Subject: classroom robot cars, 5,000 a year

Hello,

We rent teaching sets to schools. For next year we need a small robot car that drives by itself and avoids obstacles by ultrasound. When something blocks its way, it should check at least 75° to each side and turn toward the freer one. We expect to take 5,000 a year.

Our lessons are written around the Uno R3 controller (68.6 × 53.3 mm, 7 to 12 V at its power jack) and the HC-SR04 sensor module, so both must be used unmodified. Pupils reprogram the car with our USB-B leads, whose plugs are up to 35 mm long, and nothing should have to come off for that. Power comes from two of the protected 18650 cells we already charge: 18.6 × 68 mm, 1.5 Ah, 7.4 V together. One charge must last a double lesson, 2 hours.

Each car goes back into a tray measuring 230 × 170 × 130 mm inside, with its wheels on and any moving parts in whatever position the pupils left them. Small children carry it, so please keep it under 500 g with cells. On a smooth floor it should reach 0.6 m/s, also near the end of a charge.

Rental cars have a hard life. They hit walls at full speed, get caught by whatever sticks up, and pupils hold the wheels still for minutes to see what happens. A held wheel must not ruin the drive. Between rentals our staff should be able to change a wheel or a complete drive with one cross-head screwdriver.

Our ceiling is €35 per car, delivered without cells, tooling spread over three years.

Regards,
Equipment purchasing

**Design reasoning**

The tray, the speed and the held wheels shape this car more than the sensing does. With two cells I expect roughly 450 g, or 4.4 N. A third of that on a tail support leaves about 1.5 N on each driven wheel.

Two driven wheels and a caster steer by speed difference and turn on the spot. Four driven wheels would need two more motors and gearboxes and would scrub in every turn, and their cost would weigh on the €35 ceiling.

Everything hangs on one flat plate. A moulded tray would be tougher, but it needs a large tool. A milled 3 mm polycarbonate sheet needs none, and its holes can follow a changed module. Laser-cut acrylic would cost less, but a fall from a table may crack it, and its splinters can cut a child. The sheet's tight inside corners are rounded or relieved for a 1 mm cutter.

The gearboxes go under the plate. With a 69 mm wheel the axle is 34.5 mm up, and a 25 mm high box puts the plate's underside at 47 mm. If the boxes stood on top, the underside would be at 19 mm, too low for a 32 mm caster. Under the plate, that caster needs 15 mm standoffs. The same standoff carries the controller and the driver board, so one nylon moulding serves eleven places.

The plate is 107 mm wide between the wheels, 2 mm clear of each tyre. Ahead of them it widens into a round nose of 90 mm radius, cut off at 150 mm so that it is no wider than the wheels. It meets a wall first wherever the head looks.

**From 9,600 rpm to walking pace**

A speed of 0.6 m/s on a 69 mm wheel is 166 rpm. The cheap 130-size motor runs at 9,600 rpm on 6 V, so 48:1 gives 200 rpm. Two spur stages would need about 7:1 each. At module 0.5 that means an 84-tooth gear 42 mm across, too big for a 25 mm box. I use four stages: 12:32, 12:36, 16:32 and 12:36.

A motor lying across the car would take the driver board's place, so it lies lengthwise and its pinion drives a crown gear. The three spur meshes each add up to 48 teeth and share one centre distance, so all the gears after the motor's pinion turn about two 2 mm steel pins 11.95 mm apart.

At 1.5 N and a friction of about 1, a tyre slips near 0.05 N·m (1.5 N × 34.5 mm). The motor gives 0.078 N·m at the wheel at 0.48 A, so the tyre slips before the motor stalls. A wheel held by hand is worse. The driver therefore limits each motor to 0.6 A, which gives about 0.1 N·m at the wheel and 0.6² × 3 Ω = 1.1 W in the winding. The last mesh then carries 98 N·mm / 9 mm = 11 N. On a 4 mm face with a form factor near 0.3 that is about 18 MPa in the tooth root; warm acetal yields near 40.

The output shaft runs in a plain bore in the case and, at its inner end, on one of the gear pins. At this wheel load ball bearings would only add cost. The case is two ABS mouldings with 1.5 mm walls. Its top and bottom are alike, so the same box fits left and right and each half needs one tool. At 10,000 of each a year, moulding suits the halves, gears, hubs and rims. The silicone tyres are pressed and stretched about 3% over the serrated rims.

**Two cells, three voltages**

Spent cells give 6.6 V. A bipolar bridge that drops 2 V would leave 4.6 V and about 0.5 m/s, too slow. I use a MOSFET bridge that drops about 0.3 V, and pulse-width control is to hold the motors to 6 V on fuller cells. The controller's jack wants at least 7 V, so a step-up converter feeds it 9 V. The servo has its own 5 V converter, because it can draw 0.75 A when stalled. All this sits on one 43 × 50 mm board under the plate, between the gearboxes, with a 2 A fuse and protection against reversed cells.

The slide switch only works a transistor, so a 0.5 A type is enough. Battery and switch plugs fit no socket but their own. The ten-way control plug has a blanked way as a key; the servo's three-way plug has none.

**A head that looks round**

Three fixed sensors would have no moving parts, but they need two more modules and more wiring. One sensor on a micro servo covers 90° to each side. The moving head weighs about 20 g, and swinging it takes around 0.001 N·m (20 g at 15 mm, brought to 8 rad/s in 0.04 s) against 0.127 N·m stalled.

The bracket is two pieces of the plate's own sheet. The foot is screwed to the servo horn, and the upright stands in it on a tab, drawn down by two M2 screws into nuts in T-slots. The upright sweeps a radius of 25 mm, and the end of the power plug lies 28 mm from the pan axis, so they pass with 3 mm between them. The sensor hangs upside down, so that a USB plug passes beneath its straight pins. The other way up, they would have to be bent by 30° to clear it.

Four jumpers arch from the sensor to the controller with slack for the pan. The nine control wires drop through a slot behind the controller and run forward under the plate to the driver.

**Putting it together and taking it apart**

The boards' standoffs, switch, servo and driver go on the plate first, then the closed gearboxes and all the driver's plugs but the battery's. Holder, caster and controller follow, then the head, the wheels and the cells. A wheel comes off with two screws. A gearbox hangs on two screws and one plug. One of the left box's screws is under the controller, which has to be lifted by its own three screws first.

**Against the brief**

The model that follows still lacks the guard and the sensing line called for below, and that holds up its release.

- Tray: met without the guard. The car is 151 mm wide (of 170), about 211 mm long (of 230) at any angle of head and caster, and about 112 mm high (of 130) over the wire loops.
- Mass under 500 g: met by estimate without the guard. Plate and fixings 93, drives 75, wheels 85, electronics 45, cells and holder 90, caster 25 and head 28 make 441 g, so about 450 g with wiring, which leaves the guard 50 g. I had aimed for 400.
- 0.6 m/s to the end of the charge: not shown. At 0.15 A a motor turns the wheel at about 193 rpm, or 0.70 m/s, and 6.6 V less 0.3 V still covers the 6 V it needs. But nothing tells the controller the cells' voltage, and the 71% that suits full cells leaves 4.5 V and about 0.5 m/s on spent ones. A sensing line through a voltage divider to a 5 V analog input must be added, and the program must set the pulse width by it.
- 2 hours: met by calculation, 1.5 Ah / 0.55 A = 2.7 h. The current is to be measured.
- 75° to each side: met, 90° less up to 9° for the steps of the horn's spline. The controller's program, which must choose the freer side, has yet to be written.
- Controller and cells: met. The controller is used as bought, on 9 V, and the holder, 74 × 37.5 mm inside, takes both cells.
- Unmodified sensor: met. Upside down, the module keeps its four pins straight, about 17 mm higher than they would be the other way up and clear of the USB plug.
- USB lead: met for plugs up to about 47 mm (35 asked) with the head straight; turned fully left, it leaves the lead a straight way out. Turned far to the right, the head would strike the plug, so the car can't pan freely while it is plugged in. The slide switch stops the servo; whether lessons need it on then is a question for you.
- Held wheels: met by calculation for steady load on the gears. The winding isn't proven: I estimate 65 °C at the motor, to be tested, like the jolt when a running wheel is caught.
- Wall hits: to be tested. With the head turned, a sensor can reaches 86.1 mm ahead of the axle (59 mm to the pan axis and 27.1 mm beyond it), and the 90 mm nose stands 3.9 mm ahead of that. A nose of 79.5 mm would leave the blow to the can: stopping 450 g from 0.70 m/s in 6.6 mm takes 17 N, too much for the head.
- Being caught by the head: missed. I estimate that about 3 N at the top of the upright bends the nylon horn, less than the car's weight. The horn is the cheap part to replace. A fixed guard on the plate, higher than the head and the wire loops, must take such pulls; its shape has to be worked out for the tray, the sensor's view and the 500 g.
- One screwdriver: met for wheels and drives. The head and servo also have small nuts that need pliers.
- €35: not costed. Parts, assembly, delivery and tooling over 15,000 cars have to be priced before release. The untooled plate, the shared gearbox and standoff, the plain bearings and the bought motor, servo and caster serve it.

One more weak spot remains. The gearboxes are greased but not sealed, so hair and dust will get in. A shaft seal and mesh over the vents have to be worked out.

design.py (build123d, millimetres) builds the pieces and their assembly, and ends with product, the parts list, where each made piece names the folder of its shop programs. Its other words: bodies: what moves as one, the first standing still; joins: how the copies of a body hold; joints: a tree, each at 0 in the pose drawn; holds_by: the pair that keeps a setting, or hand, or load; stops: copies that meet at the end of a range; couples: gears, screws, belts and cables; rolls: how it runs on the floor; cables: drawn only; order: each copy with the way it comes from, and how far; show: about six seconds of the product at work; along: threaded on before the wire is fixed; in_place: wound, tied or threaded where it sits; yearly: how many are made in a year; spec: the ratings, loads, sizes and flows of such a product; drives: what moves each axis. Part 1 of 2:

FILE: design.py
"""Ultrasonic obstacle-avoiding robot car: two geared wheels, a caster and a panning sensor head on one polycarbonate plate."""

from functools import cache
from math import acos, atan, cos, degrees, pi, radians, sin, tan

from build123d import *


# x runs along the axle to the car's left, y toward the tail; the origin is on the floor under the axle.
BASE = (Align.CENTER, Align.CENTER, Align.MIN)
TOP = (Align.CENTER, Align.CENTER, Align.MAX)
SIDES = {"left": 1, "right": -1}
DRAFT = 1
RIB_DRAFT = 0.6
LEAD_IN = 0.3

# Screws
TAP_D, TAP_HOLE, TAP_PILOT = 2.3, 2.6, 1.8
SMALL_HOLE = 2.2
HORN_SCREW_D, HORN_PILOT, HORN_BOLT_HOLE = 2, 1.5, 1.7
HUB_SCREW_D, HUB_SCREW_HOLE, HUB_SCREW_PILOT = 1.7, 2, 1.3
WHEEL_SCREW_D, WHEEL_SCREW_L, WHEEL_SCREW_HEAD, WHEEL_SCREW_HOLE, WHEEL_SCREW_PILOT = 2.9, 13, 5.8, 3.3, 2.3
STANDOFF_D, STANDOFF_L = 5.7, 15
SPACER_D, SPACER_L = 4, 3

# Wheel; heights are measured outward from the gearbox's seam
WHEEL_D, TYRE_W, TYRE_SHOULDER, TYRE_LIP_D = 69, 20, 1.5, 54.5
TREAD_LINE_W, TREAD_LINE_DEPTH = 0.4, 0.15
TYRE_BORE = 59.5  # stretched over the serrations
KNOBS, KNOB_AF, KNOB_H, KNOB_DRAFT, KNOB_ROW, TREAD_W = 32, 4.8, 0.8, 25, 5.4, 18.4
RIM_D, RIM_BORE, RIM_W, RIM_Z = 61.2, 52.6, 19, 17.5
SERRATIONS, SERRATION_H = 120, 0.7
WEB_T, WEB_SUNK, WEB_D, WEB_BLEND_R = 2.5, 2.8, 47, 3.5
SPOKES, WINDOW_ANGLE, WINDOW_INNER_D, WINDOW_OUTER_D = 4, 45, 25, 52
BOLT_CIRCLE = 25.5
BOSS_SIDE, BOSS_H, BOSS_FRAME, BOSS_RIB, BOSS_POCKET, BOSS_HOLE = 11.3, 0.6, 1.4, 1, 2, 2.5
BOSS_SLOT_L, BOSS_SLOT_W, BOSS_SLOT_DEPTH = 4.4, 1, 1
PIT_D, PIT_DEPTH, PIT_CIRCLE = 2, 0.4, 44
SPIGOT_D, SPIGOT_L = 5, 1.4  # centres the rim on the hub
WHEEL_ANGLE = 28
AXLE_Z = WHEEL_D / 2
WEB_BACK = RIM_W - WEB_SUNK - WEB_T

# Wheel hub
HUB_Z, HUB_D, HUB_SOCKET, HUB_FLOOR, HUB_FIT = 17.5, 9.4, 8, 2, 0.1
HUB_FLANGE_D, HUB_FLANGE_T, HUB_POST_D, HUB_POST_L = 23, 2.2, 6.2, 10
HUB_L = RIM_Z + WEB_BACK - HUB_Z

# Gearbox; x runs rearward from the axle, z outward from the seam
BOX_FRONT, BOX_REAR, BOX_H, BOX_WALL = -12.5, 54.5, 25, 1.5
BOX_NOSE_R, BOX_TAIL_R, BOX_EDGE_R = 4, 2, 0.8
INNER_DEPTH, OUTER_DEPTH, SEAM_X = 12.5, 15.5, 38
VENT_X, VENT_W, VENT_H = 48.7, 4.5, 14
MOUNT_Y, INNER_MOUNT_Z, OUTER_MOUNT_Z = 22.5, 7.5, 10.5
MOUNT_BLOCK, MOUNT_DEPTH, MOUNT_FLOOR = 4.6, 5.7, 1
CASE_SCREWS = [(x, side * y) for x, y in ((-9.3, 9.3), (38, 10)) for side in (1, -1)]
CASE_BOSS_D = 2 * TAP_D
PEGS, PEG_D, PEG_L, PEG_POST_D, PEG_FIT = [(6, 10.5), (31, -10.5)], 1.8, 2.5, 3.4, 0.1
RIB_T, CRADLES, CRADLE_FIT, NOSE_FIT = 1.1, (31, 43), 0.1, 0.03
LEAD_NOTCH_W, LEAD_NOTCH_DEPTH = 1.5, 4  # tapers to pinch a motor lead as its strain relief
PIN_BOSS_D, BEARING_D, BEARING_NOSE = 4.6, 9, 1.5

# Gear train, 48:1 in four stages
MODULE, PRESSURE_ANGLE, SHIFT, BACKLASH = 0.5, 20, 0.25, 0.1
MOTOR_TEETH = 12
CROWN_TEETH, CROWN_PINION_TEETH = 32, 12
SECOND_TEETH, SECOND_PINION_TEETH = 36, 16
THIRD_TEETH, THIRD_PINION_TEETH = 32, 12
OUTPUT_TEETH = 36
CENTRES_CLOSE = 0.05  # the tooth forces push each gear back through its play on the pin
CENTRES = MODULE * (OUTPUT_TEETH + THIRD_PINION_TEETH) / 2 - CENTRES_CLOSE
PIN_D, PIN_L, PIN_Z, PRESS_BORE, PIN_SEAT, GEAR_BORE, END_PLAY = 2, 24, -10.5, 1.98, 2.1, 2.15, 0.15
CROWN_Z, SECOND_Z, THIRD_Z, OUTPUT_Z, THRUST_Z = -5.3, -1.9, 4.1, 7.3, 11.7
CROWN_DISC_T, CROWN_PINION_L, CROWN_HUB_D = 1.5, 6.6, 4.4
CROWN_INNER_D, CROWN_OUTER_D, CROWN_TOOTH_H, CROWN_TOOTH_ROOT, CROWN_TOOTH_TIP = 15.4, 18, 1.2, 1.2, 0.22
# The tooth force holds the crown gear on its post; with the gear tilted on its pin and the motor pushed away, the contact ratio is 1.2
CROWN_SEAT = 0.02
GEAR_W, OUTPUT_W, OUTPUT_WEB, OUTPUT_RIM_D, OUTPUT_COLLAR_D = 2.7, 4, 2, 13.6, 7
SHAFT_D, SHAFT_FLATS, SHAFT_FIT, SHAFT_PIN_DEPTH = 5.4, 3.7, 0.2, 6.7
PINION_X, PINION_L = 19, 4.4
KNURL_D, KNURL_TEETH, KNURL_H, PIN_KNURL_L = 2.08, 14, 0.15, 4

# 130-size motor
MOTOR_X, MOTOR_D, MOTOR_FLATS, MOTOR_L = 25.8, 20, 15, 25
MOTOR_NOSE_D, MOTOR_NOSE_L, MOTOR_TAIL_D, MOTOR_TAIL_L, MOTOR_SHAFT_L = 6, 1.6, 10, 2, 9.5
ARMATURE_D, ARMATURE_L, AIR_GAP = 12.4, 10, 0.3
TAG_BACK, TAG_PITCH, TAG_H, TAG_W, TAG_T = 23, 6, 2.4, 1.6, 0.3
TAG_LEVEL = MOTOR_FLATS / 2 + 1.7

# Chassis plate
SHEET = 3
CORNER_R = 0.5  # inside corners, as a 1 mm cutter leaves them
PLATE_Z = AXLE_Z + BOX_H / 2
DECK_Z = PLATE_Z + SHEET
PLATE_W, NOSE_R, NOSE_W, EAR_Y, TAIL_Y, TAIL_R, EAR_R, NOTCH_R = 107, 90, 150, -35, 116, 22, 1, 1.5
SPARE_D, ROW_X, ROW_Y, ROW_PITCH, ROW_HOLES = 3, 28.5, -49.5, 9, 4
SPARE_HOLES = [(0, -73.5), (20, -73.5), (29, -67.5), (23, -23.5), (24, 39)]
CABLE_HOLE_Y, CABLE_HOLE_D = -7.5, 19
CABLE_SLOT, CABLE_SLOT_L, CABLE_SLOT_W = (9, 64), 24, 10

# SG90 servo and its horn; heights are measured from the top of its ears
PAN_Y, PAN_ANGLE, PAN_TRAVEL = -59, 31, 180
SERVO_L, SERVO_W, SERVO_OFFSET, SERVO_BOTTOM, SERVO_TOP, SERVO_TOWER, SERVO_CLEAR = 22.5, 12, 5.5, -17, 5, 8.5, 0.5
SERVO_EARS, SERVO_EAR_T, SERVO_HOLES, SERVO_LEAD_Z = 32.5, 2.5, 27.8, -12.5
SPLINE_D, SPLINE_TEETH, SPLINE_H, SPLINE_TOP = 4.9, 20, 0.2, 11.5
HORN_L, HORN_T, HORN_HUB_D, HORN_TIP_D, HORN_SOCKET, HORN_SCREWS = 34, 1.5, 7, 4, 2.7, 21.5
SERVO_SCREWS = [(0, PAN_Y + SERVO_OFFSET + side * SERVO_HOLES / 2) for side in (-1, 1)]

# Head; y runs rearward from the pan axis
FOOT_Z = PLATE_Z + SPLINE_TOP + HORN_T
FOOT_L, FOOT_W, HEAD_R, FOOT_HOLE = 36, 22, 4, 5
UPRIGHT_W, UPRIGHT_H, UPRIGHT_Y = 47, 37, -7
TAB_W, TAB_L, TAB_PLAY = 6.5, 2.7, 0.4
T_SLOTS, T_SLOT_L, T_NUT_Z, T_NUT_W = 18, 8.5, 3.6, 4.2
SENSOR_Z, CAN_CLEAR = 24, 0.5

# HC-SR04
PCB_T = 1.6
SENSOR_L, SENSOR_W, SENSOR_HOLES, SENSOR_HOLE_D = 45, 20, (41, 16.5), 1.8
CAN_D, CAN_L, CAN_PITCH, MESH_D, MESH_SUNK = 16, 12, 26, 13, 0.6
SENSOR_PIN_Y, CRYSTAL_Y, CRYSTAL_L, CRYSTAL_W = -8.3, 7.5, 11, 4.4
SENSOR_PINS = ["Vcc", "Trig", "Echo", "Gnd"]  # left to right, seen from the front with the pins at the bottom; upside down on the car, Vcc is at the right
SOLDER_D, SOLDER_H = 1.7, 1.2

# 2.54 mm headers and jumper plugs
PITCH, POST_D, POST_L, SOCKET_H, JUMPER_L, CONTACT_BORE = 2.54, 0.64, 6, 8.5, 14, 0.62

# JST side-entry connectors: pitch, width beyond the outer pins, height, length, and mouth ahead of the pins
JST = {"PH": (2, 3.9, 4.8, 7.6, 6.25), "XH": (2.5, 4.9, 6.1, 11.5, 9.2)}
JST_WALL, JST_DEPTH, JST_PLUG_L = 0.5, 5, 7

# Uno R3; x runs rearward from the edge with the sockets, y from the edge with the power header
UNO_AT = (32, -9.5)
UNO_L, UNO_W, UNO_TAB = 66.04, 53.34, 2.54
UNO_SCREWS, UNO_SPARE_HOLE, UNO_HOLE_D = [(15.24, 50.8), (66.04, 7.62), (66.04, 35.56)], (13.97, 2.54), 3.2
UNO_HEADERS = [
    (18.8, 50.8, ["SCL", "SDA", "AREF", "digital GND", "D13", "D12", "D11", "D10", "D9", "D8"]),
    (45.72, 50.8, ["D7", "D6", "D5", "D4", "D3", "D2", "D1", "D0"]),
    (27.94, 2.54, ["spare", "IOREF", "RESET", "3V3", "5V", "GND", "second GND", "VIN"]),
    (50.8, 2.54, ["A0", "A1", "A2", "A3", "A4", "A5"])]
# The six-pin headers of the processor and of the USB chip: middle and turn; unturned, pins 1 and 2 are at the top, the even ones on the right
ICSP_HEADERS, ICSP_PINS = {"ICSP": (64.9, 27.9, 0), "USB ICSP": (18.3, 45.7, -90)}, ["MISO", "5V", "SCK", "MOSI", "RESET", "GND"]
USB_AT, USB_L, USB_W, USB_H = (1.9, 38.1), 16.2, 12, 10.9
UNO_CANS, UNO_CAN_D, UNO_CAN_FOOT, UNO_REGULATOR, UNO_BUTTON = [(18, 9), (24.9, 9)], 6.3, 1, (7.5, 18), (6, 49.5)
UNO_LAMPS, UNO_PASSIVES = [(27.5, 42), (27.5, 36.5), (27.5, 34), (57.5, 35.5)], [(27.5, 39.5), (28, 26), (28, 23.5), (57.5, 33), (13, 29), (13, 23)]
CHIP_AT, CHIP_L, CHIP_W, CHIP_SEAT = (46.4, 16.4), 35.5, 7, 3.5
JACK_X, JACK_Y, JACK_Z, BARREL_D, BARREL_L = -1.9, 7.8, 6.5, 5.5, 9.5
PLUG_D, PLUG_L, PLUG_SHOULDER, RELIEF_L, RELIEF_D, RELIEF_GROOVES, RELIEF_PITCH = 10, 19, 2, 10, (8.4, 6.4), 4, 2

# Driver board, hung under the plate
DRIVER_Y, DRIVER_W, DRIVER_L, DRIVER_R = 28, 43, 50, 2
DRIVER_POSTS = [(side * 14.5, y) for y in (12, 39) for side in (1, -1)]
DRIVER_Z = PLATE_Z - STANDOFF_L - PCB_T
HEADER_SETBACK = 4.04
HEADER_ROW, CONTROL_X, SERVO_PLUG_X = HEADER_SETBACK - DRIVER_L / 2, 7, -11.5
# The headers' ways from -x to +x; the control header lacks a pin at its key, and its plug is blanked there
CONTROL_WAYS = ["GND", "PULSE", "SERVO_ON", "RIGHT_PWM", "RIGHT_DIR", "LEFT_DIR", "LEFT_PWM", "WAKE", None, "GND"]
SERVO_WAYS = ["SERVO_PULSE", "+5V", "GND"]
# Sockets on the rear edge: x, series and ways; the plugs of battery and switch fit no socket but their own
SOCKETS = {"left motor": (17, "PH", 2), "right motor": (-17, "PH", 2), "battery": (-5.5, "XH", 2), "switch": (5.7, "PH", 3)}
FEED_AT, FEED_PITCH = (-18, 3.9), 4  # the controller's lead is soldered in here

# Holder for two protected 18650 cells
HOLDER_Y, HOLDER_L, HOLDER_W, HOLDER_H, HOLDER_WALL, HOLDER_R = 94, 77, 40.5, 20, 1.5, 1
HOLDER_SHOULDER_R = 4
HOLDER_SCREWS = [(-25, HOLDER_Y), (25, HOLDER_Y)]
CELL_D, CELL_L, CELL_PITCH = 18.6, 68, 18.8
STRIP_T, BUTTON_H, RIVET_D, HOLDER_TAG = 0.4, 0.6, 3, (2, 4)
CELL_Z, HOLDER_END = HOLDER_WALL + CELL_D / 2, HOLDER_L / 2 - HOLDER_WALL
CELL_PLUS = HOLDER_END - STRIP_T - BUTTON_H
SPRING_D, SPRING_TIP_D, SPRING_WIRE, SPRING_TURNS = 9, 4.5, 0.6, 3.5
SPRING_L = HOLDER_END - STRIP_T + CELL_PLUS - CELL_L

# Slide switch
SWITCH_AT, SWITCH_L, SWITCH_W, SWITCH_H, SWITCH_CLEAR = (48.2, 66), 10, 5.6, 5, 0.4
SWITCH_EARS, SWITCH_EAR_T, SWITCH_HOLES, SWITCH_TAGS, SWITCH_TAG_L = 19.5, 0.5, 15, 3, 3
KNOB_SIDE, KNOB_TOP, SWITCH_TRAVEL = 3, 6, 2
SWITCH_SCREWS = [(SWITCH_AT[0], SWITCH_AT[1] + side * SWITCH_HOLES / 2) for side in (-1, 1)]

# One-inch swivel caster
CASTER_Y, CASTER_HOLES, CASTER_HOLE_D, CASTER_FLANGE, CASTER_T = 96, (30, 24), 3.2, (38, 32), 1
CASTER_Z = PLATE_Z - STANDOFF_L
CASTER_WHEEL_D, CASTER_WHEEL_W, CASTER_TRAIL, CASTER_AXLE_D = 25, 13, 12, 4
RACE_D, RACE_H, KINGPIN_D, FORK_GAP, CASTER_PLAY = 23, 4, 6, 14, 0.1
CASTER_POSTS = [(a * CASTER_HOLES[0] / 2, CASTER_Y + b * CASTER_HOLES[1] / 2) for a in (1, -1) for b in (-1, 1)]

# Wires
WIRE_D, SERVO_WIRE_D, BUNDLE_PITCH = 1.3, 1, 1.45
TIE_AT, TIE_WAY, TIE_BORE = (7, 62, 94), (3, 2, -2), 5.5

# Frames of the sub-assemblies
GEARBOX = {side: Plane((s * SEAM_X, 0, AXLE_Z), x_dir=(0, 1, 0), z_dir=(s, 0, 0)).location for side, s in SIDES.items()}
MOTOR = {side: Plane((s * SEAM_X, MOTOR_X, AXLE_Z), x_dir=(1, 0, 0), z_dir=(0, -1, 0)).location for side, s in SIDES.items()}
WHEEL = {side: box * Rot(0, 0, WHEEL_ANGLE) for side, box in GEARBOX.items()}
SERVO = Pos(0, PAN_Y, PLATE_Z)
HEAD = Pos(0, PAN_Y, FOOT_Z) * Rot(0, 0, PAN_ANGLE)
UPRIGHT = HEAD * Pos(0, UPRIGHT_Y + SHEET / 2, SHEET) * Rot(90, 0, 0)
SENSOR = UPRIGHT * Pos(0, SENSOR_Z) * Rot(0, 0, 180)  # upside down, so that a USB plug passes under its pins
UNO = Pos(*UNO_AT, DECK_Z + STANDOFF_L + PCB_T) * Rot(0, 0, 90)
DRIVER = Pos(0, DRIVER_Y, DRIVER_Z)
HOLDER = Pos(0, HOLDER_Y, DECK_Z + SPACER_L)
SWITCH = Pos(*SWITCH_AT, DECK_Z)
CASTER = Pos(0, CASTER_Y, CASTER_Z)
FLIP = Rot(180, 0, 0)

UNO_POSTS = [tuple((UNO * Pos(*hole)).position)[:2] for hole in UNO_SCREWS]
BOX_MOUNTS = [(s * x, MOUNT_Y) for s in SIDES.values() for x in (SEAM_X - INNER_MOUNT_Z, SEAM_X + OUTER_MOUNT_Z)]


def polar(radius, angle):
    return radius * cos(radians(angle)), radius * sin(radians(angle))


def row(count, pitch=PITCH):
    """Places of `count` things in a row about its middle."""
    return [(k - (count - 1) / 2) * pitch for k in range(count)]


def lean(height, angle=DRAFT):
    return height * tan(radians(angle))


def turned(*corners):
    """A section of (radius, height) corners, to be revolved about z."""
    with BuildSketch(Plane.XZ) as section:
        Polygon(*corners, align=None)
    return section.sketch


def core_pin(diameter, depth):
    """A moulded hole from z = 0 upward: `diameter` halfway, and drafted toward its mouth."""
    more = lean(depth / 2, RIB_DRAFT)
    with BuildPart() as pin:
        Cone(diameter / 2 + more, diameter / 2 - more, depth, align=BASE)
    return pin.part


# ---------------------------------------------------------------- polycarbonate


@cache
def make_chassis_plate():
    with BuildPart() as plate:
        with BuildSketch() as outline:
            Circle(NOSE_R)
            Rectangle(NOSE_W, 3 * NOSE_R, mode=Mode.INTERSECT)
            split(bisect_by=Plane.XZ.offset(-EAR_Y), keep=Keep.TOP)
            with Locations((0, (EAR_Y + TAIL_Y) / 2)):
                Rectangle(PLATE_W, TAIL_Y - EAR_Y)
            fillet(outline.vertices().group_by(Axis.Y)[-1], TAIL_R)
            fillet([v for v in outline.vertices() if abs(v.X) > PLATE_W / 2 + 1], EAR_R)
            fillet([v for v in outline.vertices() if abs(v.Y - EAR_Y) < 0.01 and abs(v.X) < PLATE_W / 2 + 1], NOTCH_R)
            spare = SPARE_HOLES + [(ROW_X + k * ROW_PITCH, ROW_Y) for k in range(ROW_HOLES)]
            with Locations(*sorted({(side * x, y) for x, y in spare for side in (1, -1)})):
                Circle(SPARE_D / 2, mode=Mode.SUBTRACT)
            with Locations(*BOX_MOUNTS, *UNO_POSTS, *DRIVER_POSTS, *CASTER_POSTS):
                Circle(TAP_HOLE / 2, mode=Mode.SUBTRACT)
            with Locations(*SERVO_SCREWS, *SWITCH_SCREWS, *HOLDER_SCREWS):
                Circle(SMALL_HOLE / 2, mode=Mode.SUBTRACT)
            with Locations((0, PAN_Y + SERVO_OFFSET)):
                RectangleRounded(SERVO_W + SERVO_CLEAR, SERVO_L + SERVO_CLEAR, CORNER_R, mode=Mode.SUBTRACT)
            with Locations(SWITCH_AT):
                RectangleRounded(SWITCH_W + SWITCH_CLEAR, SWITCH_L + SWITCH_CLEAR, CORNER_R, mode=Mode.SUBTRACT)
            with Locations((0, CABLE_HOLE_Y)):
                Circle(CABLE_HOLE_D / 2, mode=Mode.SUBTRACT)
            with Locations(CABLE_SLOT):
                SlotOverall(CABLE_SLOT_L, CABLE_SLOT_W, mode=Mode.SUBTRACT)
        extrude(amount=SHEET)
    return plate.part


@cache
def make_head_foot():
    with BuildPart() as foot:
        with BuildSketch():
            RectangleRounded(FOOT_L, FOOT_W, HEAD_R)
            Circle(FOOT_HOLE / 2, mode=Mode.SUBTRACT)
            with Locations(*[(x, 0) for x in row(2, HORN_SCREWS)], *[(x, UPRIGHT_Y) for x in row(2, T_SLOTS)]):
                Circle(SMALL_HOLE / 2, mode=Mode.SUBTRACT)
            with Locations((0, UPRIGHT_Y)):
                RectangleRounded(TAB_W + TAB_PLAY, SHEET + TAB_PLAY, CORNER_R, mode=Mode.SUBTRACT)
        extrude(amount=SHEET)
    return foot.part


@cache
def make_head_upright():
    with BuildPart() as upright:
        with BuildSketch():
            RectangleRounded(UPRIGHT_W, UPRIGHT_H, HEAD_R, align=(Align.CENTER, Align.MIN))
            # Tab that locates it in the foot
            Rectangle(TAB_W, TAB_L, align=(Align.CENTER, Align.MAX))
            # Relief for the cutter at the tab's root
            with GridLocations(TAB_W + 0.8, 0, 2, 1):
                Circle(CORNER_R, mode=Mode.SUBTRACT)
            with Locations((0, SENSOR_Z)):
                with GridLocations(CAN_PITCH, 0, 2, 1):
                    Circle((CAN_D + CAN_CLEAR) / 2, mode=Mode.SUBTRACT)
                with GridLocations(*SENSOR_HOLES, 2, 2):
                    Circle(SMALL_HOLE / 2, mode=Mode.SUBTRACT)
                # Room for the sensor's crystal
                with Locations((0, -CRYSTAL_Y)):
                    SlotOverall(CRYSTAL_L + CAN_CLEAR, CRYSTAL_W + CAN_CLEAR, mode=Mode.SUBTRACT)
                # Room for the solder of its header
                with Locations((0, -SENSOR_PIN_Y)):
                    SlotOverall(4 * PITCH, SMALL_HOLE, mode=Mode.SUBTRACT)
            # T-slots for M2 screws and nuts
            with GridLocations(T_SLOTS, 0, 2, 1):
                SlotOverall(2 * T_SLOT_L, SMALL_HOLE, rotation=90, mode=Mode.SUBTRACT)
                with Locations((0, T_NUT_Z)):
                    RectangleRounded(T_NUT_W, SMALL_HOLE, CORNER_R, align=(Align.CENTER, Align.MIN), mode=Mode.SUBTRACT)
                    # Relief in the lower corners, so that the nut lies flat
                    with Locations(*[(x, 0.25) for x in row(2, T_NUT_W - 0.2)]):
                        Circle(CORNER_R, mode=Mode.SUBTRACT)
        extrude(amount=SHEET)
    return upright.part


# ---------------------------------------------------------------- gearbox


def box_outline(inset=0.0, shorter=0.0):
    """The gearbox seen along the axle, `inset` smaller all round and `shorter` at each end."""
    with BuildSketch() as outline:
        with Locations(((BOX_FRONT + BOX_REAR) / 2, 0)):
            Rectangle(BOX_REAR - BOX_FRONT - 2 * (inset + shorter), BOX_H - 2 * inset)
        fillet(outline.vertices().group_by(Axis.X)[0], BOX_NOSE_R - inset)
        fillet(outline.vertices().group_by(Axis.X)[-1], BOX_TAIL_R - inset)
    return outline.sketch


def lead_notches():
    with BuildSketch(Plane.YZ.offset(BOX_REAR)) as notches:
        with GridLocations(2 * TAG_LEVEL, 0, 2, 1):
            Trapezoid(LEAD_NOTCH_W, LEAD_NOTCH_DEPTH, 90 - 3 * DRAFT, align=(Align.CENTER, Align.MIN))
    return notches.sketch


def box_posts(places, diameter, top, floor):
    """Drafted posts that rise from a gearbox half's floor to `top`."""
    with BuildPart() as posts:
        with Locations(*[(x, y, top) for x, y in places]):
            Cone(diameter / 2, diameter / 2 + lean(floor - top, RIB_DRAFT), floor - top, align=BASE)
    return posts.part


def mount_pilot(side, mount_z):
    with BuildPart() as pilot:
        with Locations(Plane((MOUNT_Y, side * BOX_H / 2, mount_z), z_dir=(0, side, 0))):
            Cylinder(TAP_PILOT / 2, MOUNT_DEPTH, align=TOP)
    return pilot.part


def gearbox_half(depth, mount_z):
    """What both halves share; the seam is z = 0. Top and bottom are flat, so that a box fits either side of the car."""
    floor = depth - BOX_WALL
    rib_h = BOX_H - BOX_WALL
    with BuildPart() as half:
        loft([box_outline(), Pos(0, 0, depth) * box_outline(shorter=lean(depth))], ruled=True)
        fillet(half.edges().group_by(Axis.Z)[-1], BOX_EDGE_R)
        extrude(box_outline(BOX_WALL), amount=floor, taper=RIB_DRAFT, mode=Mode.SUBTRACT)
        # Bulkhead and cradles of the motor
        bulkhead_x = MOTOR_X - 2 * CRADLE_FIT - RIB_T / 2
        with BuildSketch():
            with Locations(*[(x, 0) for x in (bulkhead_x, *CRADLES)]):
                Rectangle(RIB_T, rib_h)
        extrude(amount=floor, taper=-RIB_DRAFT)
        with Locations((bulkhead_x, 0, 0)):
            Cylinder(MOTOR_NOSE_D / 2 + NOSE_FIT, 2 * RIB_T, rotation=(0, 90, 0), mode=Mode.SUBTRACT)
        with BuildSketch(Plane.YZ.offset(MOTOR_X)):
            Circle(MOTOR_D / 2 + CRADLE_FIT)
            flat = MOTOR_FLATS / 2 + CRADLE_FIT + lean(MOTOR_FLATS / 2, RIB_DRAFT)
            Trapezoid(2 * flat, MOTOR_D, 90 - RIB_DRAFT, align=(Align.CENTER, Align.MIN), mode=Mode.INTERSECT)
        extrude(amount=MOTOR_L, mode=Mode.SUBTRACT)
        # Blocks and pilot holes for the screws through the chassis plate
        block_top, block_h = mount_z - MOUNT_BLOCK / 2, MOUNT_DEPTH + MOUNT_FLOOR - BOX_WALL / 2
        with BuildSketch(Plane.XY.offset(block_top)):
            with Locations(*[(MOUNT_Y, y) for y in row(2, rib_h - block_h)]):
                Rectangle(MOUNT_BLOCK, block_h)
        extrude(amount=floor - block_top, taper=-RIB_DRAFT)
        for side in (1, -1):
            add(mount_pilot(side, mount_z), mode=Mode.SUBTRACT)
        add(box_posts(CASE_SCREWS, CASE_BOSS_D, 0, floor))
        # Vent at the brushes, and notches for the motor's leads
        with BuildSketch(Plane.XY.offset(depth)):
            with Locations((VENT_X, 0)):
                RectangleRounded(VENT_W, VENT_H, 0.5)
        extrude(amount=-BOX_WALL, mode=Mode.SUBTRACT)
        extrude(lead_notches(), amount=-2 * BOX_WALL, mode=Mode.SUBTRACT)
    return half.part


@cache
def make_gearbox_inner_half():
    floor = INNER_DEPTH - BOX_WALL
    pegs = [(x, -y) for x, y in PEGS]
    with BuildPart() as half:
        add(gearbox_half(INNER_DEPTH, INNER_MOUNT_Z))
        # Posts that the gear pins are pressed into
        for x, top in ((0, END_PLAY - SECOND_Z), (CENTRES, CROWN_SEAT - CROWN_Z)):
            add(box_posts([(x, 0)], PIN_BOSS_D, top, floor))
            with Locations(Pos(x, 0, top) * FLIP):
                CounterSinkHole(PRESS_BORE / 2, PRESS_BORE / 2 + LEAD_IN, -PIN_Z - top, 90)
        add(box_posts(pegs, PEG_POST_D, 0, floor))
        with Locations(*pegs):
            add(core_pin(PEG_D + PEG_FIT, 2 * PEG_L), mode=Mode.SUBTRACT)
        with Locations(*CASE_SCREWS):
            add(core_pin(TAP_HOLE, INNER_DEPTH), mode=Mode.SUBTRACT)
    return half.part


@cache
def make_gearbox_outer_half():
    floor, thrust = OUTER_DEPTH - BOX_WALL, THRUST_Z + END_PLAY
    with BuildPart() as half:
        add(gearbox_half(OUTER_DEPTH, OUTER_MOUNT_Z))
        # Plain bearing of the output shaft, and the seat of the second pin
        add(box_posts([(0, 0)], BEARING_D, thrust, floor))
        with Locations((0, 0, OUTER_DEPTH)):
            Cylinder(BEARING_D / 2, BEARING_NOSE, align=BASE)
        add(box_posts([(CENTRES, 0)], PIN_BOSS_D, thrust, floor))
        with Locations(Pos(0, 0, thrust) * FLIP):
            CounterSinkHole((SHAFT_D + SHAFT_FIT) / 2, (SHAFT_D + SHAFT_FIT) / 2 + LEAD_IN, OUTER_DEPTH, 90)
        with Locations(Pos(CENTRES, 0, thrust) * FLIP):
            CounterSinkHole(PIN_SEAT / 2, PIN_SEAT / 2 + LEAD_IN, floor - thrust, 90)
        # Pegs that locate the inner half
        add(box_posts(PEGS, PEG_POST_D, 0, floor))
        with Locations(*PEGS):
            Cylinder(PEG_D / 2, PEG_L, align=TOP)
        chamfer(half.edges().group_by(Axis.Z)[0], LEAD_IN)
        with Locations(*CASE_SCREWS):
            add(core_pin(TAP_PILOT, floor), mode=Mode.SUBTRACT)
    return half.part


def gear_outline(teeth, shift):
    """Involute teeth, one of them on +x."""
    alpha, pitch_r = radians(PRESSURE_ANGLE), MODULE * teeth / 2
    base_r, root_r, tip_r = pitch_r * cos(alpha), pitch_r + MODULE * (shift - 1.25), pitch_r + MODULE * (shift + 1)
    thickness = MODULE * (pi / 2 + 2 * shift * tan(alpha)) - BACKLASH / 2

    def half_angle(radius):
        roll = acos(min(base_r / radius, 1))
        return degrees(thickness / (2 * pitch_r) + tan(alpha) - alpha - tan(roll) + roll)

    radii, step = (max(base_r, root_r), pitch_r, tip_r), 360 / teeth
    with BuildLine() as tooth:
        for side in (-1, 1):
            flank = [polar(r, side * half_angle(r)) for r in radii]
            ThreePointArc(*flank)
            if root_r < base_r:
                Line(polar(root_r, side * half_angle(base_r)), flank[0])
        CenterArc((0, 0), tip_r, -half_angle(tip_r), 2 * half_angle(tip_r))
        CenterArc((0, 0), root_r, half_angle(root_r), step - 2 * half_angle(root_r))
    return Face(Wire([edge.rotate(Axis.Z, k * step) for k in range(teeth) for edge in tooth.edges()]))


def stepped_gear(wheel_teeth, pinion_teeth, length):
    with BuildPart() as gear:
        extrude(gear_outline(wheel_teeth, -SHIFT), amount=GEAR_W, dir=(0, 0, 1))
        extrude(gear_outline(pinion_teeth, SHIFT), amount=length, dir=(0, 0, 1))
        with Locations(FLIP):
            CounterSinkHole(GEAR_BORE / 2, GEAR_BORE / 2 + LEAD_IN, length, 90)
    return gear.part


@cache
def make_motor_pinion():
    with BuildPart() as pinion:
        extrude(gear_outline(MOTOR_TEETH, SHIFT), amount=PINION_L, dir=(0, 0, 1))
        with Locations(FLIP):
            CounterSinkHole(PRESS_BORE / 2, PRESS_BORE / 2 + LEAD_IN, PINION_L, 90)
    return pinion.part


@cache
def make_crown_gear():
    length = THIRD_Z - (2 * END_PLAY - CROWN_SEAT) - CROWN_Z
    with BuildPart() as tooth:
        with BuildSketch(Plane.YZ.offset(CROWN_INNER_D / 2)):
            root, tip, top = CROWN_TOOTH_ROOT / 2, CROWN_TOOTH_TIP / 2, CROWN_DISC_T + CROWN_TOOTH_H
            Polygon((-root, CROWN_DISC_T), (root, CROWN_DISC_T), (tip, top), (-tip, top), align=None)
        extrude(amount=CROWN_OUTER_D - CROWN_INNER_D)
        Cylinder(CROWN_OUTER_D / 2, length, align=BASE, mode=Mode.INTERSECT)
    with BuildPart() as gear:
        Cylinder(CROWN_OUTER_D / 2, CROWN_DISC_T, align=BASE)
        with PolarLocations(0, CROWN_TEETH):
            add(tooth.part)
        extrude(gear_outline(CROWN_PINION_TEETH, SHIFT), amount=CROWN_PINION_L, dir=(0, 0, 1))
        Cone(CROWN_HUB_D / 2 + lean(length), CROWN_HUB_D / 2, length, align=BASE)
        with Locations(FLIP):
            CounterSinkHole(GEAR_BORE / 2, GEAR_BORE / 2 + LEAD_IN, length, 90)
    return gear.part


@cache
def make_second_gear():
    return stepped_gear(SECOND_TEETH, SECOND_PINION_TEETH, OUTPUT_Z - END_PLAY - SECOND_Z)


@cache
def make_third_gear():
    return stepped_gear(THIRD_TEETH, THIRD_PINION_TEETH, THRUST_Z - THIRD_Z)


def double_flat(play=0.0):
    """The 5.4 x 3.7 shaft end of hobby gear motors."""
    with BuildSketch() as section:
        Circle((SHAFT_D + play) / 2)
        Rectangle(2 * SHAFT_D, SHAFT_FLATS + play, mode=Mode.INTERSECT)
    return section.sketch


@cache
def make_output_gear():
    shoulder = HUB_Z - LEAD_IN - OUTPUT_Z
    length = HUB_Z + HUB_SOCKET - OUTPUT_Z
    with BuildPart() as gear:
        extrude(gear_outline(OUTPUT_TEETH, -SHIFT), amount=OUTPUT_W, dir=(0, 0, 1))
        with Locations((0, 0, OUTPUT_WEB)):
            Cylinder(OUTPUT_RIM_D / 2, OUTPUT_W, align=BASE, mode=Mode.SUBTRACT)
        Cylinder(OUTPUT_COLLAR_D / 2, THRUST_Z - OUTPUT_Z, align=BASE)
        Cylinder(SHAFT_D / 2, shoulder, align=BASE)
        extrude(Pos(0, 0, shoulder) * double_flat(), amount=length - shoulder, taper=RIB_DRAFT)
        chamfer(gear.edges().group_by(Axis.Z)[-1], LEAD_IN)
        with Locations(Pos(0, 0, length) * FLIP):
            add(core_pin(HUB_SCREW_PILOT, length - SHAFT_PIN_DEPTH), mode=Mode.SUBTRACT)
        with Locations(FLIP):
            CounterSinkHole(GEAR_BORE / 2, GEAR_BORE / 2 + LEAD_IN, SHAFT_PIN_DEPTH, 90)
    return gear.part


# ---------------------------------------------------------------- wheel


@cache
def make_wheel_hub():
    back = HUB_L - HUB_FLANGE_T
    with BuildPart() as hub:
        with BuildSketch(Plane.XY.offset(back)):
            Circle(HUB_FLANGE_D / 2)
            SlotCenterToCenter(BOLT_CIRCLE, HUB_POST_D + 1)
        extrude(amount=HUB_FLANGE_T)
        Cone(HUB_D / 2, HUB_D / 2 + lean(back), back, align=BASE)
        with Locations((0, 0, HUB_L - HUB_POST_L)), PolarLocations(BOLT_CIRCLE / 2, 2):
            Cone(HUB_POST_D / 2, HUB_POST_D / 2 + lean(HUB_POST_L), HUB_POST_L, align=BASE)
            add(core_pin(WHEEL_SCREW_PILOT, HUB_POST_L), mode=Mode.SUBTRACT)
        extrude(double_flat(HUB_FIT), amount=HUB_SOCKET, taper=RIB_DRAFT, mode=Mode.SUBTRACT)
        chamfer(hub.faces().sort_by(Axis.Z)[0].inner_wires()[0].edges(), LEAD_IN)
        Hole(HUB_SCREW_HOLE / 2)
        with Locations(Pos(0, 0, HUB_L) * FLIP):
            add(core_pin(SPIGOT_D + HUB_FIT, HUB_L - HUB_SOCKET - HUB_FLOOR), mode=Mode.SUBTRACT)
    return hub.part


def serration(diameter, count, height):
    with BuildSketch() as outline:
        Polygon(*[polar(diameter / 2 - height * (k % 2), k * 180 / count) for k in range(2 * count)], align=None)
    return outline.sketch


def rim_back_room():
    """The hollow behind the spokes, as a section."""
    bore, dish = RIM_BORE / 2, WEB_SUNK / 2
    return turned((0, 0), (bore + lean(WEB_BACK + dish), 0), (bore, WEB_BACK + dish), (WEB_D / 2 + 0.5, WEB_BACK), (0, WEB_BACK))


@cache
def make_wheel_rim():
    face = RIM_W - WEB_SUNK
    with BuildPart() as rim:
        # Widest at its face, so that the stretched tyre draws itself against its lip
        loft([serration(RIM_D - 2 * lean(RIM_W), SERRATIONS, SERRATION_H), Pos(0, 0, RIM_W) * serration(RIM_D, SERRATIONS, SERRATION_H)], ruled=True)
        revolve(rim_back_room(), Axis.Z, mode=Mode.SUBTRACT)
        # Dished face, which blends into the ring
        with BuildSketch(Plane.XZ):
            with BuildLine():
                Polyline((RIM_BORE / 2, RIM_W), (0, RIM_W), (0, face), (WEB_D / 2, face))
                RadiusArc((WEB_D / 2, face), (RIM_BORE / 2, RIM_W), -WEB_BLEND_R)
            make_face()
        revolve(axis=Axis.Z, mode=Mode.SUBTRACT)
        # Windows between the spokes
        with BuildSketch(Plane.XY.offset(RIM_W)):
            with PolarLocations(0, SPOKES, 180 / SPOKES):
                Polygon((0, 0), polar(RIM_D, -WINDOW_ANGLE / 2), polar(RIM_D, WINDOW_ANGLE / 2), align=None)
            Circle(WINDOW_OUTER_D / 2, mode=Mode.INTERSECT)
            Circle(WINDOW_INNER_D / 2, mode=Mode.SUBTRACT)
        extrude(amount=-(WEB_SUNK + WEB_T + 1), taper=DRAFT, mode=Mode.SUBTRACT)
        # Square centre boss with four cored corners
        with Locations((0, 0, face)):
            Box(BOSS_SIDE, BOSS_SIDE, BOSS_H, rotation=(0, 0, 45), align=BASE)
        with BuildSketch(Plane.XY.offset(face + BOSS_H)):
            inside = BOSS_SIDE - 2 * BOSS_FRAME
            diamond = inside * cos(radians(45)) + BOSS_RIB / 2
            Rectangle(inside, inside, rotation=45)
            Rectangle(diamond, diamond, mode=Mode.SUBTRACT)
        extrude(amount=-BOSS_POCKET, mode=Mode.SUBTRACT)
        # Slot across its centre hole
        with BuildSketch(Plane.XY.offset(face + BOSS_H)):
            SlotOverall(BOSS_SLOT_L, BOSS_SLOT_W)
        extrude(amount=-BOSS_SLOT_DEPTH, mode=Mode.SUBTRACT)
        with Locations((0, 0, WEB_BACK)):
            Cylinder(SPIGOT_D / 2, SPIGOT_L, align=TOP)
        chamfer(rim.edges().filter_by(GeomType.CIRCLE).filter_by_position(Axis.Z, WEB_BACK - SPIGOT_L - 0.1, WEB_BACK - SPIGOT_L + 0.1), LEAD_IN)
        with Locations((0, 0, face)):
            Hole(BOSS_HOLE / 2)
            with PolarLocations(BOLT_CIRCLE / 2, SPOKES):
                Hole(WHEEL_SCREW_HOLE / 2)
            with PolarLocations(PIT_CIRCLE / 2, 2):
                Hole(PIT_D / 2, PIT_DEPTH)
    return rim.part


@cache
def make_tyre():
    carcass_r, root = WHEEL_D / 2 - KNOB_H, 1.6 * KNOB_H
    with BuildPart() as knobs:
        for k in range(-2, 3):
            outward = polar(1, k % 2 * 180 / KNOBS)
            with BuildSketch(Plane((0, 0, k * KNOB_ROW), x_dir=(0, 0, 1), z_dir=(*outward, 0)).offset(WHEEL_D / 2 - root)):
                RegularPolygon(KNOB_AF / 2 + lean(root, KNOB_DRAFT), 6, major_radius=False)
            extrude(amount=2 * root, taper=KNOB_DRAFT)
        Cylinder(WHEEL_D / 2, TREAD_W, rotation=(0, 0, 180), mode=Mode.INTERSECT)
        # Fine line round the middle of the tread
        floor, half = WHEEL_D / 2 - TREAD_LINE_DEPTH, TREAD_LINE_W / 2
        revolve(Rot(0, 0, 180) * turned((floor, -half), (WHEEL_D, -half), (WHEEL_D, half), (floor, half)), Axis.Z, mode=Mode.SUBTRACT)
    with BuildPart() as tyre:
        Cylinder(carcass_r, TYRE_W)
        fillet(tyre.edges().filter_by(GeomType.CIRCLE), TYRE_SHOULDER)
        with PolarLocations(0, KNOBS):
            add(knobs.part)
        # The bore stops at a lip that lies on the rim's outer face
        with Locations((0, 0, RIM_W - TYRE_W / 2)):
            Cylinder(TYRE_BORE / 2, RIM_W, align=TOP, mode=Mode.SUBTRACT)
        Hole(TYRE_LIP_D / 2)
    return tyre.part


# ---------------------------------------------------------------- standoff and driver board


@cache
def make_standoff():
    waist, end = STANDOFF_D / 2, STANDOFF_D / 2 - lean(STANDOFF_L / 2, RIB_DRAFT)
    with BuildPart() as standoff:
        revolve(turned((0, 0), (end, 0), (waist, STANDOFF_L / 2), (end, STANDOFF_L), (0, STANDOFF_L)), Axis.Z)
        Hole(TAP_PILOT / 2)
        chamfer(standoff.edges().filter_by(GeomType.CIRCLE).group_by(SortBy.RADIUS)[0], LEAD_IN)
    return standoff.part


@cache
def make_driver_board():
    with BuildPart() as board:
        with BuildSketch():
            RectangleRounded(DRIVER_W, DRIVER_L, DRIVER_R)
            with Locations(*[(x, y - DRIVER_Y) for x, y in DRIVER_POSTS]):
                Circle(TAP_HOLE / 2, mode=Mode.SUBTRACT)
        extrude(amount=PCB_T)
    return board.part


# ---------------------------------------------------------------- bought: fasteners


def cross_recess(head_d, top):
    with BuildPart() as recess:
        with BuildSketch(Plane.XZ):
            Polygon((-0.3 * head_d, top), (-0.1 * head_d, top - 0.22 * head_d), (0.1 * head_d, top - 0.22 * head_d), (0.3 * head_d, top), align=None)
        extrude(amount=0.06 * head_d, both=True)
        add(recess.part, rotation=(0, 0, 90))
    return recess.part


@cache
def make_pan_screw(d, length, head_d, head_h, pointed=False):
    tip, point = (0.1 * d, 0.8 * d) if pointed else (0.38 * d, 0.12 * d)
    with BuildPart() as screw:
        with BuildSketch(Plane.XZ):
            with BuildLine():
                Polyline((0.3 * head_d, head_h), (0, head_h), (0, -length), (tip, -length), (d / 2, point - length), (d / 2, 0), (head_d / 2, 0), (head_d / 2, 0.45 * head_h))
                RadiusArc((head_d / 2, 0.45 * head_h), (0.3 * head_d, head_h), -0.3 * head_d)
            make_face()
        revolve(axis=Axis.Z)
        add(cross_recess(head_d, head_h), mode=Mode.SUBTRACT)
    return screw.part


@cache
def make_wheel_screw():
    d, head = WHEEL_SCREW_D, WHEEL_SCREW_HEAD
    with BuildPart() as screw:
        revolve(turned((0, 0), (0, -WHEEL_SCREW_L), (0.1 * d, -WHEEL_SCREW_L), (d / 2, 0.8 * d - WHEEL_SCREW_L), (d / 2, (d - head) / 2), (head / 2, 0)), Axis.Z)
        add(cross_recess(head, 0), mode=Mode.SUBTRACT)
    return screw.part


@cache
def make_nut(d, flats, height):
    with BuildPart() as nut:
        with BuildSketch():
            RegularPolygon(flats / 2, 6, major_radius=False, rotation=30)
            Circle(d / 2, mode=Mode.SUBTRACT)
        extrude(amount=height)
    return nut.part


@cache
def make_spacer():
    with BuildPart() as spacer:
        Cylinder(SPACER_D / 2, SPACER_L, align=BASE)
        Hole(SMALL_HOLE / 2)
    return spacer.part


def knurl(z, length):
    """The crests of a straight knurl, raised on a 2 mm shaft from z upward."""
    with BuildPart() as crests:
        extrude(Pos(0, 0, z) * serration(KNURL_D, KNURL_TEETH, KNURL_H), amount=length, dir=(0, 0, 1))
    return crests.part


@cache
def make_gear_pin():
    with BuildPart() as pin:
        Cylinder(PIN_D / 2, PIN_L, align=BASE)
        chamfer(pin.edges().filter_by(GeomType.CIRCLE), 0.2)
        add(knurl(LEAD_IN, PIN_KNURL_L))
    return pin.part


# ---------------------------------------------------------------- bought: motor and servo


@cache
def make_motor():
    with BuildPart() as motor:
        with BuildSketch():
            Circle(MOTOR_D / 2)
            Rectangle(MOTOR_D, MOTOR_FLATS, mode=Mode.INTERSECT)
        extrude(amount=-MOTOR_L)
        Cylinder(MOTOR_NOSE_D / 2, MOTOR_NOSE_L, align=BASE)
        Cylinder(MOTOR_TAIL_D / 2, MOTOR_L + MOTOR_TAIL_L, align=TOP)
        with Locations(*[(x, MOTOR_FLATS / 2 + TAG_H / 2, -TAG_BACK) for x in row(2, TAG_PITCH)]):
            Box(TAG_W, TAG_H, TAG_T)
        with Locations((0, 0, -1)):
            Cylinder(ARMATURE_D / 2 + AIR_GAP, MOTOR_L - 2, align=TOP, mode=Mode.SUBTRACT)
        Hole(PIN_D / 2 + 0.02)
    return motor.part


@cache
def make_motor_rotor():
    """Shaft with a straight knurl under the pinion, three-pole armature and commutator."""
    with BuildPart() as rotor:
        with Locations((0, 0, MOTOR_SHAFT_L)):
            Cylinder(PIN_D / 2, MOTOR_SHAFT_L + MOTOR_L + MOTOR_TAIL_L - 0.2, align=TOP)
        chamfer(rotor.edges().group_by(Axis.Z)[-1], 0.2)
        add(knurl(MOTOR_X - PINION_X - PINION_L, PINION_L))
        with BuildSketch(Plane.XY.offset(-5)):
            Circle(ARMATURE_D / 2)
            with PolarLocations(ARMATURE_D / 2, 3):
                Rectangle(ARMATURE_D / 2, 1.6, mode=Mode.SUBTRACT)
        extrude(amount=-ARMATURE_L)
        with Locations((0, 0, -1.1)):
            Cylinder(PIN_D, MOTOR_L - 2.2, align=TOP)
    return rotor.part


@cache
def make_motor_capacitor():
    """A disc that lies over the can; its leads end on the motor's tags at z = 0."""
    with BuildPart() as capacitor:
        with Locations((0, 0, 2.4)):
            Cylinder(1.8, 1.6, rotation=(90, 0, 0))
            Cylinder(0.25, TAG_PITCH + 0.5, rotation=(0, 90, 0))
        with GridLocations(TAG_PITCH, 0, 2, 1):
            Cylinder(0.2, 2.4, align=BASE)
    return capacitor.part


@cache
def make_servo_case():
    with BuildPart() as case:
        with BuildSketch(Plane.XY.offset(SERVO_BOTTOM)):
            with Locations((0, SERVO_OFFSET)):
                RectangleRounded(SERVO_W, SERVO_L, 0.8)
        extrude(amount=SERVO_TOP - SERVO_BOTTOM)
        with BuildSketch():
            with Locations((0, SERVO_OFFSET)):
                RectangleRounded(SERVO_W - 0.2, SERVO_EARS, 0.8)
                with GridLocations(0, SERVO_HOLES, 1, 2):
                    Circle(SMALL_HOLE / 2, mode=Mode.SUBTRACT)
        extrude(amount=-SERVO_EAR_T)
        # Towers over the output gear and the idler pin
        with BuildSketch(Plane.XY.offset(SERVO_TOP)):
            Circle(5.6)
            with Locations((0, 6)):
                Circle(2.8)
        extrude(amount=SERVO_TOWER - SERVO_TOP)
        # Seams of the top and bottom covers, and the lead's outlet
        with BuildSketch(Plane.XY.offset(-SERVO_EAR_T - 1), Plane.XY.offset(SERVO_LEAD_Z - 1)):
            with Locations((0, SERVO_OFFSET)):
                Rectangle(SERVO_W, SERVO_L)
                RectangleRounded(SERVO_W - 0.4, SERVO_L - 0.4, 0.6, mode=Mode.SUBTRACT)
        extrude(amount=-0.2, mode=Mode.SUBTRACT)
        with Locations((0, SERVO_OFFSET - SERVO_L / 2, SERVO_LEAD_Z)):
            Box(4.4, 2, 1.6, mode=Mode.SUBTRACT)
        with Locations((0, 0, SERVO_TOWER)):
            Hole(SPLINE_D / 2 + 0.03, SERVO_TOWER)
    return case.part


@cache
def make_servo_output():
    with BuildPart() as output:
        Cylinder(SPLINE_D / 2, SERVO_TOWER, align=BASE)
        extrude(serration(SPLINE_D - 0.02, SPLINE_TEETH, SPLINE_H), amount=SPLINE_TOP, dir=(0, 0, 1))
        with Locations((0, 0, SPLINE_TOP)):
            Hole(HORN_PILOT / 2, 6)
    return output.part


@cache
def make_servo_horn():
    """Its top face is z = 0."""
    with BuildPart() as horn:
        with BuildSketch():
            tip = (HORN_L - HORN_TIP_D) / 2
            Polygon((-tip, -HORN_TIP_D / 2), (0, -3), (tip, -HORN_TIP_D / 2), (tip, HORN_TIP_D / 2), (0, 3), (-tip, HORN_TIP_D / 2), align=None)
            with GridLocations(2 * tip, 0, 2, 1):
                Circle(HORN_TIP_D / 2)
            with Locations(*[(x + step, 0) for x in row(2, HORN_SCREWS) for step in (-4.4, -2.2, 2.2, 4.4)]):
                Circle(0.5, mode=Mode.SUBTRACT)
            # Two of its holes are opened for the foot's M1.6 screws, with nuts below
            with GridLocations(HORN_SCREWS, 0, 2, 1):
                Circle(HORN_BOLT_HOLE / 2, mode=Mode.SUBTRACT)
        extrude(amount=-HORN_T)
        Cylinder(HORN_HUB_D / 2, HORN_T + HORN_SOCKET, align=TOP)
        extrude(Pos(0, 0, -HORN_T) * serration(SPLINE_D, SPLINE_TEETH, SPLINE_H), amount=HORN_SOCKET, dir=(0, 0, -1), mode=Mode.SUBTRACT)
        Hole(SMALL_HOLE / 2)
    return horn.part


# ---------------------------------------------------------------- bought: sensor (its front face is z = 0)


@cache
def make_sensor_board():
    with BuildPart() as board:
        Box(SENSOR_L, SENSOR_W, PCB_T, align=TOP)
        with GridLocations(*SENSOR_HOLES, 2, 2):
            Hole(SENSOR_HOLE_D / 2)
    return board.part


@cache
def make_transducer():
    with BuildPart() as can:
        Cylinder(CAN_D / 2, CAN_L, align=BASE)
        fillet(can.edges().group_by(Axis.Z)[-1], 0.6)
        with Locations((0, 0, CAN_L)):
            Hole(MESH_D / 2, 2 * MESH_SUNK)
    return can.part


@cache
def make_transducer_mesh():
    with BuildPart() as mesh:
        Cylinder(MESH_D / 2, MESH_SUNK, align=BASE)
        with Locations(*[(x, y, MESH_SUNK) for x in row(11, 1.1) for y in row(11, 1.1) if x * x + y * y < (MESH_D / 2 - 0.7) ** 2]):
            Box(0.7, 0.7, MESH_SUNK, mode=Mode.SUBTRACT)
    return mesh.part


@cache
def make_crystal():
    with BuildPart() as crystal:
        with BuildSketch():
            SlotOverall(CRYSTAL_L, CRYSTAL_W)
        extrude(amount=0.5)
        with BuildSketch():
            SlotOverall(CRYSTAL_L - 0.8, CRYSTAL_W - 0.8)
        extrude(amount=3.5)
        fillet(crystal.edges().group_by(Axis.Z)[-1], 0.5)
    return crystal.part


@cache
def make_solder_joint():
    with BuildPart() as joint:
        Cone(SOLDER_D / 2, POST_D / 2, SOLDER_H, align=BASE)
    return joint.part


@cache
def make_sensor_chips():
    """Three ICs and the four-pin header on the back."""
    with BuildPart() as chips:
        with Locations((0, 0, -PCB_T)):
            with Locations((-13, 1), (0, 2), (13, 1)):
                Box(4, 8.7, 1.5, align=TOP)
            with Locations((0, SENSOR_PIN_Y)):
                Box(len(SENSOR_PINS) * PITCH, PITCH, PITCH, align=TOP)
                with GridLocations(PITCH, 0, len(SENSOR_PINS), 1):
                    Cylinder(POST_D / 2, PITCH + POST_L, align=TOP)
    return chips.part

# ---------------------------------------------------------------- bought: controller (its top face is z = 0)


UNO_SOCKETS = {name: (x + k * PITCH, y) for x, y, names in UNO_HEADERS for k, name in enumerate(names)}
UNO_PINS = {f"{header} {name}": tuple((Pos(x, y) * Rot(0, 0, turn) * Pos(row(2)[k % 2], -row(3)[k // 2])).position)[:2]
            for header, (x, y, turn) in ICSP_HEADERS.items() for k, name in enumerate(ICSP_PINS)}


@cache
def make_controller_board():
    with BuildPart() as board:
        with BuildSketch():
            end = UNO_L + UNO_TAB
            Polygon((0, 0), (UNO_L, 0), (UNO_L, 2.5), (end, 5), (end, 38), (UNO_L, 40.5), (UNO_L, UNO_W - 1.5), (UNO_L - 1.5, UNO_W), (0, UNO_W), align=None)
            with Locations(*UNO_SCREWS, UNO_SPARE_HOLE):
                Circle(UNO_HOLE_D / 2, mode=Mode.SUBTRACT)
        extrude(amount=-PCB_T)
    return board.part


@cache
def make_controller_headers():
    with BuildPart() as headers:
        for x, y, names in UNO_HEADERS:
            with Locations((x + (len(names) - 1) * PITCH / 2, y)):
                Box(len(names) * PITCH, PITCH, SOCKET_H, align=BASE)
        with Locations(*[(x, y, SOCKET_H) for x, y in UNO_SOCKETS.values()]):
            Hole(CONTACT_BORE / 2, POST_L + 0.5)
            Box(1.4, 1.4, 0.8, align=TOP, mode=Mode.SUBTRACT)
        with Locations(*[Pos(x, y) * Rot(0, 0, turn) for x, y, turn in ICSP_HEADERS.values()]):
            Box(2 * PITCH, 3 * PITCH, PITCH, align=BASE)
        with Locations(*UNO_PINS.values()):
            Cylinder(POST_D / 2, PITCH + POST_L, align=BASE)
    return headers.part


@cache
def make_controller_chips():
    with BuildPart() as chips:
        # Processor in its socket
        with Locations(CHIP_AT):
            Box(CHIP_L, 10, CHIP_SEAT, align=BASE)
            Box(CHIP_L - 0.8, CHIP_W, CHIP_SEAT + 4, align=BASE)
        chamfer(chips.edges().group_by(Axis.Z)[-1], 0.5)
        # Its notch and the dimple at pin 1 are at the rear, a mould mark at the front
        with Locations((*CHIP_AT, CHIP_SEAT + 4)):
            with Locations((CHIP_L / 2 - 0.4, 0)):
                Hole(1.1, 1)
            with Locations((CHIP_L / 2 - 3, CHIP_W / 2 - 1.6), (5 - CHIP_L / 2, 0)):
                Hole(0.8, 0.2)
        # USB bridge, regulator, diode, comparator, transistor and reset button
        for x, y, length, width, height in ((20, 35, 5, 5, 1), (*UNO_REGULATOR, 3.5, 6.5, 1.6), (21.5, 3, 4.3, 2.6, 2.2), (17, 17.5, 3, 3, 1), (9, 26.5, 1.4, 2.9, 1.1), (*UNO_BUTTON, 6, 6, 2.2)):
            with Locations((x, y)):
                Box(length, width, height, align=BASE)
        with Locations(UNO_BUTTON):
            Cylinder(1.6, 3.5, align=BASE)
        # Feet of the electrolytic capacitors
        with Locations(*UNO_CANS):
            Box(UNO_CAN_D + 0.3, UNO_CAN_D + 0.3, UNO_CAN_FOOT, align=BASE)
    return chips.part


@cache
def make_controller_jack():
    with BuildPart() as jack:
        with BuildSketch(Plane.YZ):
            Rectangle(9, 11, align=(Align.CENTER, Align.MIN))
        extrude(amount=3.5)
        with BuildSketch(Plane.YZ):
            Rectangle(8.6, JACK_Z, align=(Align.CENTER, Align.MIN))
            with Locations((0, JACK_Z)):
                Circle(4.3)
        extrude(amount=13.7)
        with Locations(Plane((0, 0, JACK_Z), z_dir=(-1, 0, 0))):
            Hole(BARREL_D / 2 - 0.01, BARREL_L + 1)
    return jack.part


@cache
def make_controller_metal():
    with BuildPart() as metal:
        # USB B socket, with the seam of its front plate and the lanced tabs in its sides
        front = USB_AT[0] - USB_L / 2
        with Locations(USB_AT):
            Box(USB_L, USB_W, USB_H, align=BASE)
        with BuildSketch(Plane.YZ.offset(front)) as mouth:
            with Locations((USB_AT[1], 5.6)):
                Rectangle(8.5, 7.8)
                chamfer(mouth.vertices().group_by(Axis.Y)[-1], 1.5)
                Rectangle(5.6, 3.2, mode=Mode.SUBTRACT)
        extrude(amount=9, mode=Mode.SUBTRACT)
        with Locations((front + 0.6, USB_AT[1], USB_H)):
            Box(0.2, USB_W, 0.4, mode=Mode.SUBTRACT)
        with Locations(*[(x, USB_AT[1] + y, z) for x, z in ((4, 8), (4, 3.5), (8, 6)) for y in row(2, USB_W)]):
            Box(1.6, 0.6, 2, mode=Mode.SUBTRACT)
        # Cover of the reset button, tab and legs of the regulator
        with Locations((*UNO_BUTTON, 2.2)):
            Box(6, 6, 0.3, align=BASE)
            Cylinder(1.7, 0.3, align=BASE, mode=Mode.SUBTRACT)
        with Locations(UNO_REGULATOR):
            with Locations((-2.7, 0)):
                Box(1.8, 3, 0.6, align=BASE)
            with Locations(*[(2.7, y) for y in row(3, 2.3)]):
                Box(1.8, 0.7, 0.6, align=BASE)
        # Electrolytic capacitors with their rolled waists, crystal, resonator, fuse and the jack's side tag
        can_r = UNO_CAN_D / 2
        with BuildPart(mode=Mode.PRIVATE) as can:
            revolve(turned((0, 0), (can_r, 0), (can_r, 0.4), (can_r - 0.3, 0.8), (can_r, 1.2), (can_r, 4.2), (can_r - 0.3, 4.5), (0, 4.5)), Axis.Z)
        with Locations(*[(x, y, UNO_CAN_FOOT) for x, y in UNO_CANS]):
            add(can.part)
        with Locations((41, 24)):
            Box(3.2, 1.3, 0.9, align=BASE)
        with Locations((18.7, 26.2)):
            add(make_crystal())
        with Locations((3.5, 27)):
            Box(3.2, 4.5, 1, align=BASE)
        with Locations((8, 3.2)):
            Box(2.4, 0.4, 5.5, align=BASE)
        # Lamps, and the resistors and capacitors beside them, in 0805 cases
        with Locations(*UNO_LAMPS, *UNO_PASSIVES):
            Box(2, 1.25, 0.8, align=BASE)
        # Legs of the processor
        with Locations((*CHIP_AT, CHIP_SEAT)), GridLocations(PITCH, CHIP_W + 0.6, 14, 2):
            Box(1.4, 0.6, 2.4, align=BASE)
    return metal.part


# ---------------------------------------------------------------- bought: plugs and sockets


@cache
def make_jumper_plug(ways=1, male=False, key=None):
    """It mates at z = 0, and its wires leave at the top; the way `key` is blanked."""
    with BuildPart() as plug:
        Box(ways * PITCH - 0.04, PITCH - 0.04, JUMPER_L, align=BASE)
        with Locations(*[(x, 0) for k, x in enumerate(row(ways)) if k != key]):
            with Locations((0, -PITCH / 2, JUMPER_L / 3)):
                Box(1.4, 0.6, 3, mode=Mode.SUBTRACT)
            if male:
                Cylinder(POST_D / 2, POST_L, align=TOP)
            else:
                Cylinder(CONTACT_BORE / 2, POST_L + 0.5, align=BASE, mode=Mode.SUBTRACT)
    return plug.part


@cache
def make_angled_header(ways, key=None):
    """It stands on z = 0 with its solder pads on the x axis; the posts point to -y, and the way `key` has none."""
    with BuildPart() as header:
        with Locations((0, PITCH / 2 - HEADER_SETBACK)):
            Box(ways * PITCH, PITCH, PITCH, align=BASE)
        with Locations(*[(x, 0) for k, x in enumerate(row(ways)) if k != key]):
            Box(POST_D + 0.1, POST_D + 0.1, PITCH / 2 + POST_D, align=BASE)
            with Locations(Plane((0, 0, PITCH / 2), z_dir=(0, -1, 0))):
                Cylinder(POST_D / 2, HEADER_SETBACK + POST_L, align=BASE)
    return header.part


@cache
def make_jst_socket(series, ways):
    """It stands on z = 0; its mouth is at y = 0 and faces +y."""
    pitch, margin, height, length, _ = JST[series]
    width = (ways - 1) * pitch + margin
    with BuildPart() as socket:
        with Locations(Plane((0, 0, height / 2), x_dir=(1, 0, 0), z_dir=(0, 1, 0))):
            Box(width, height, length, align=TOP)
            Box(width - 2 * JST_WALL, height - 2 * JST_WALL, JST_DEPTH, align=TOP, mode=Mode.SUBTRACT)
            with Locations((0, -height / 2)):
                Box(width - margin - 0.4, 2 * JST_WALL, JST_DEPTH, align=TOP, mode=Mode.SUBTRACT)
    return socket.part
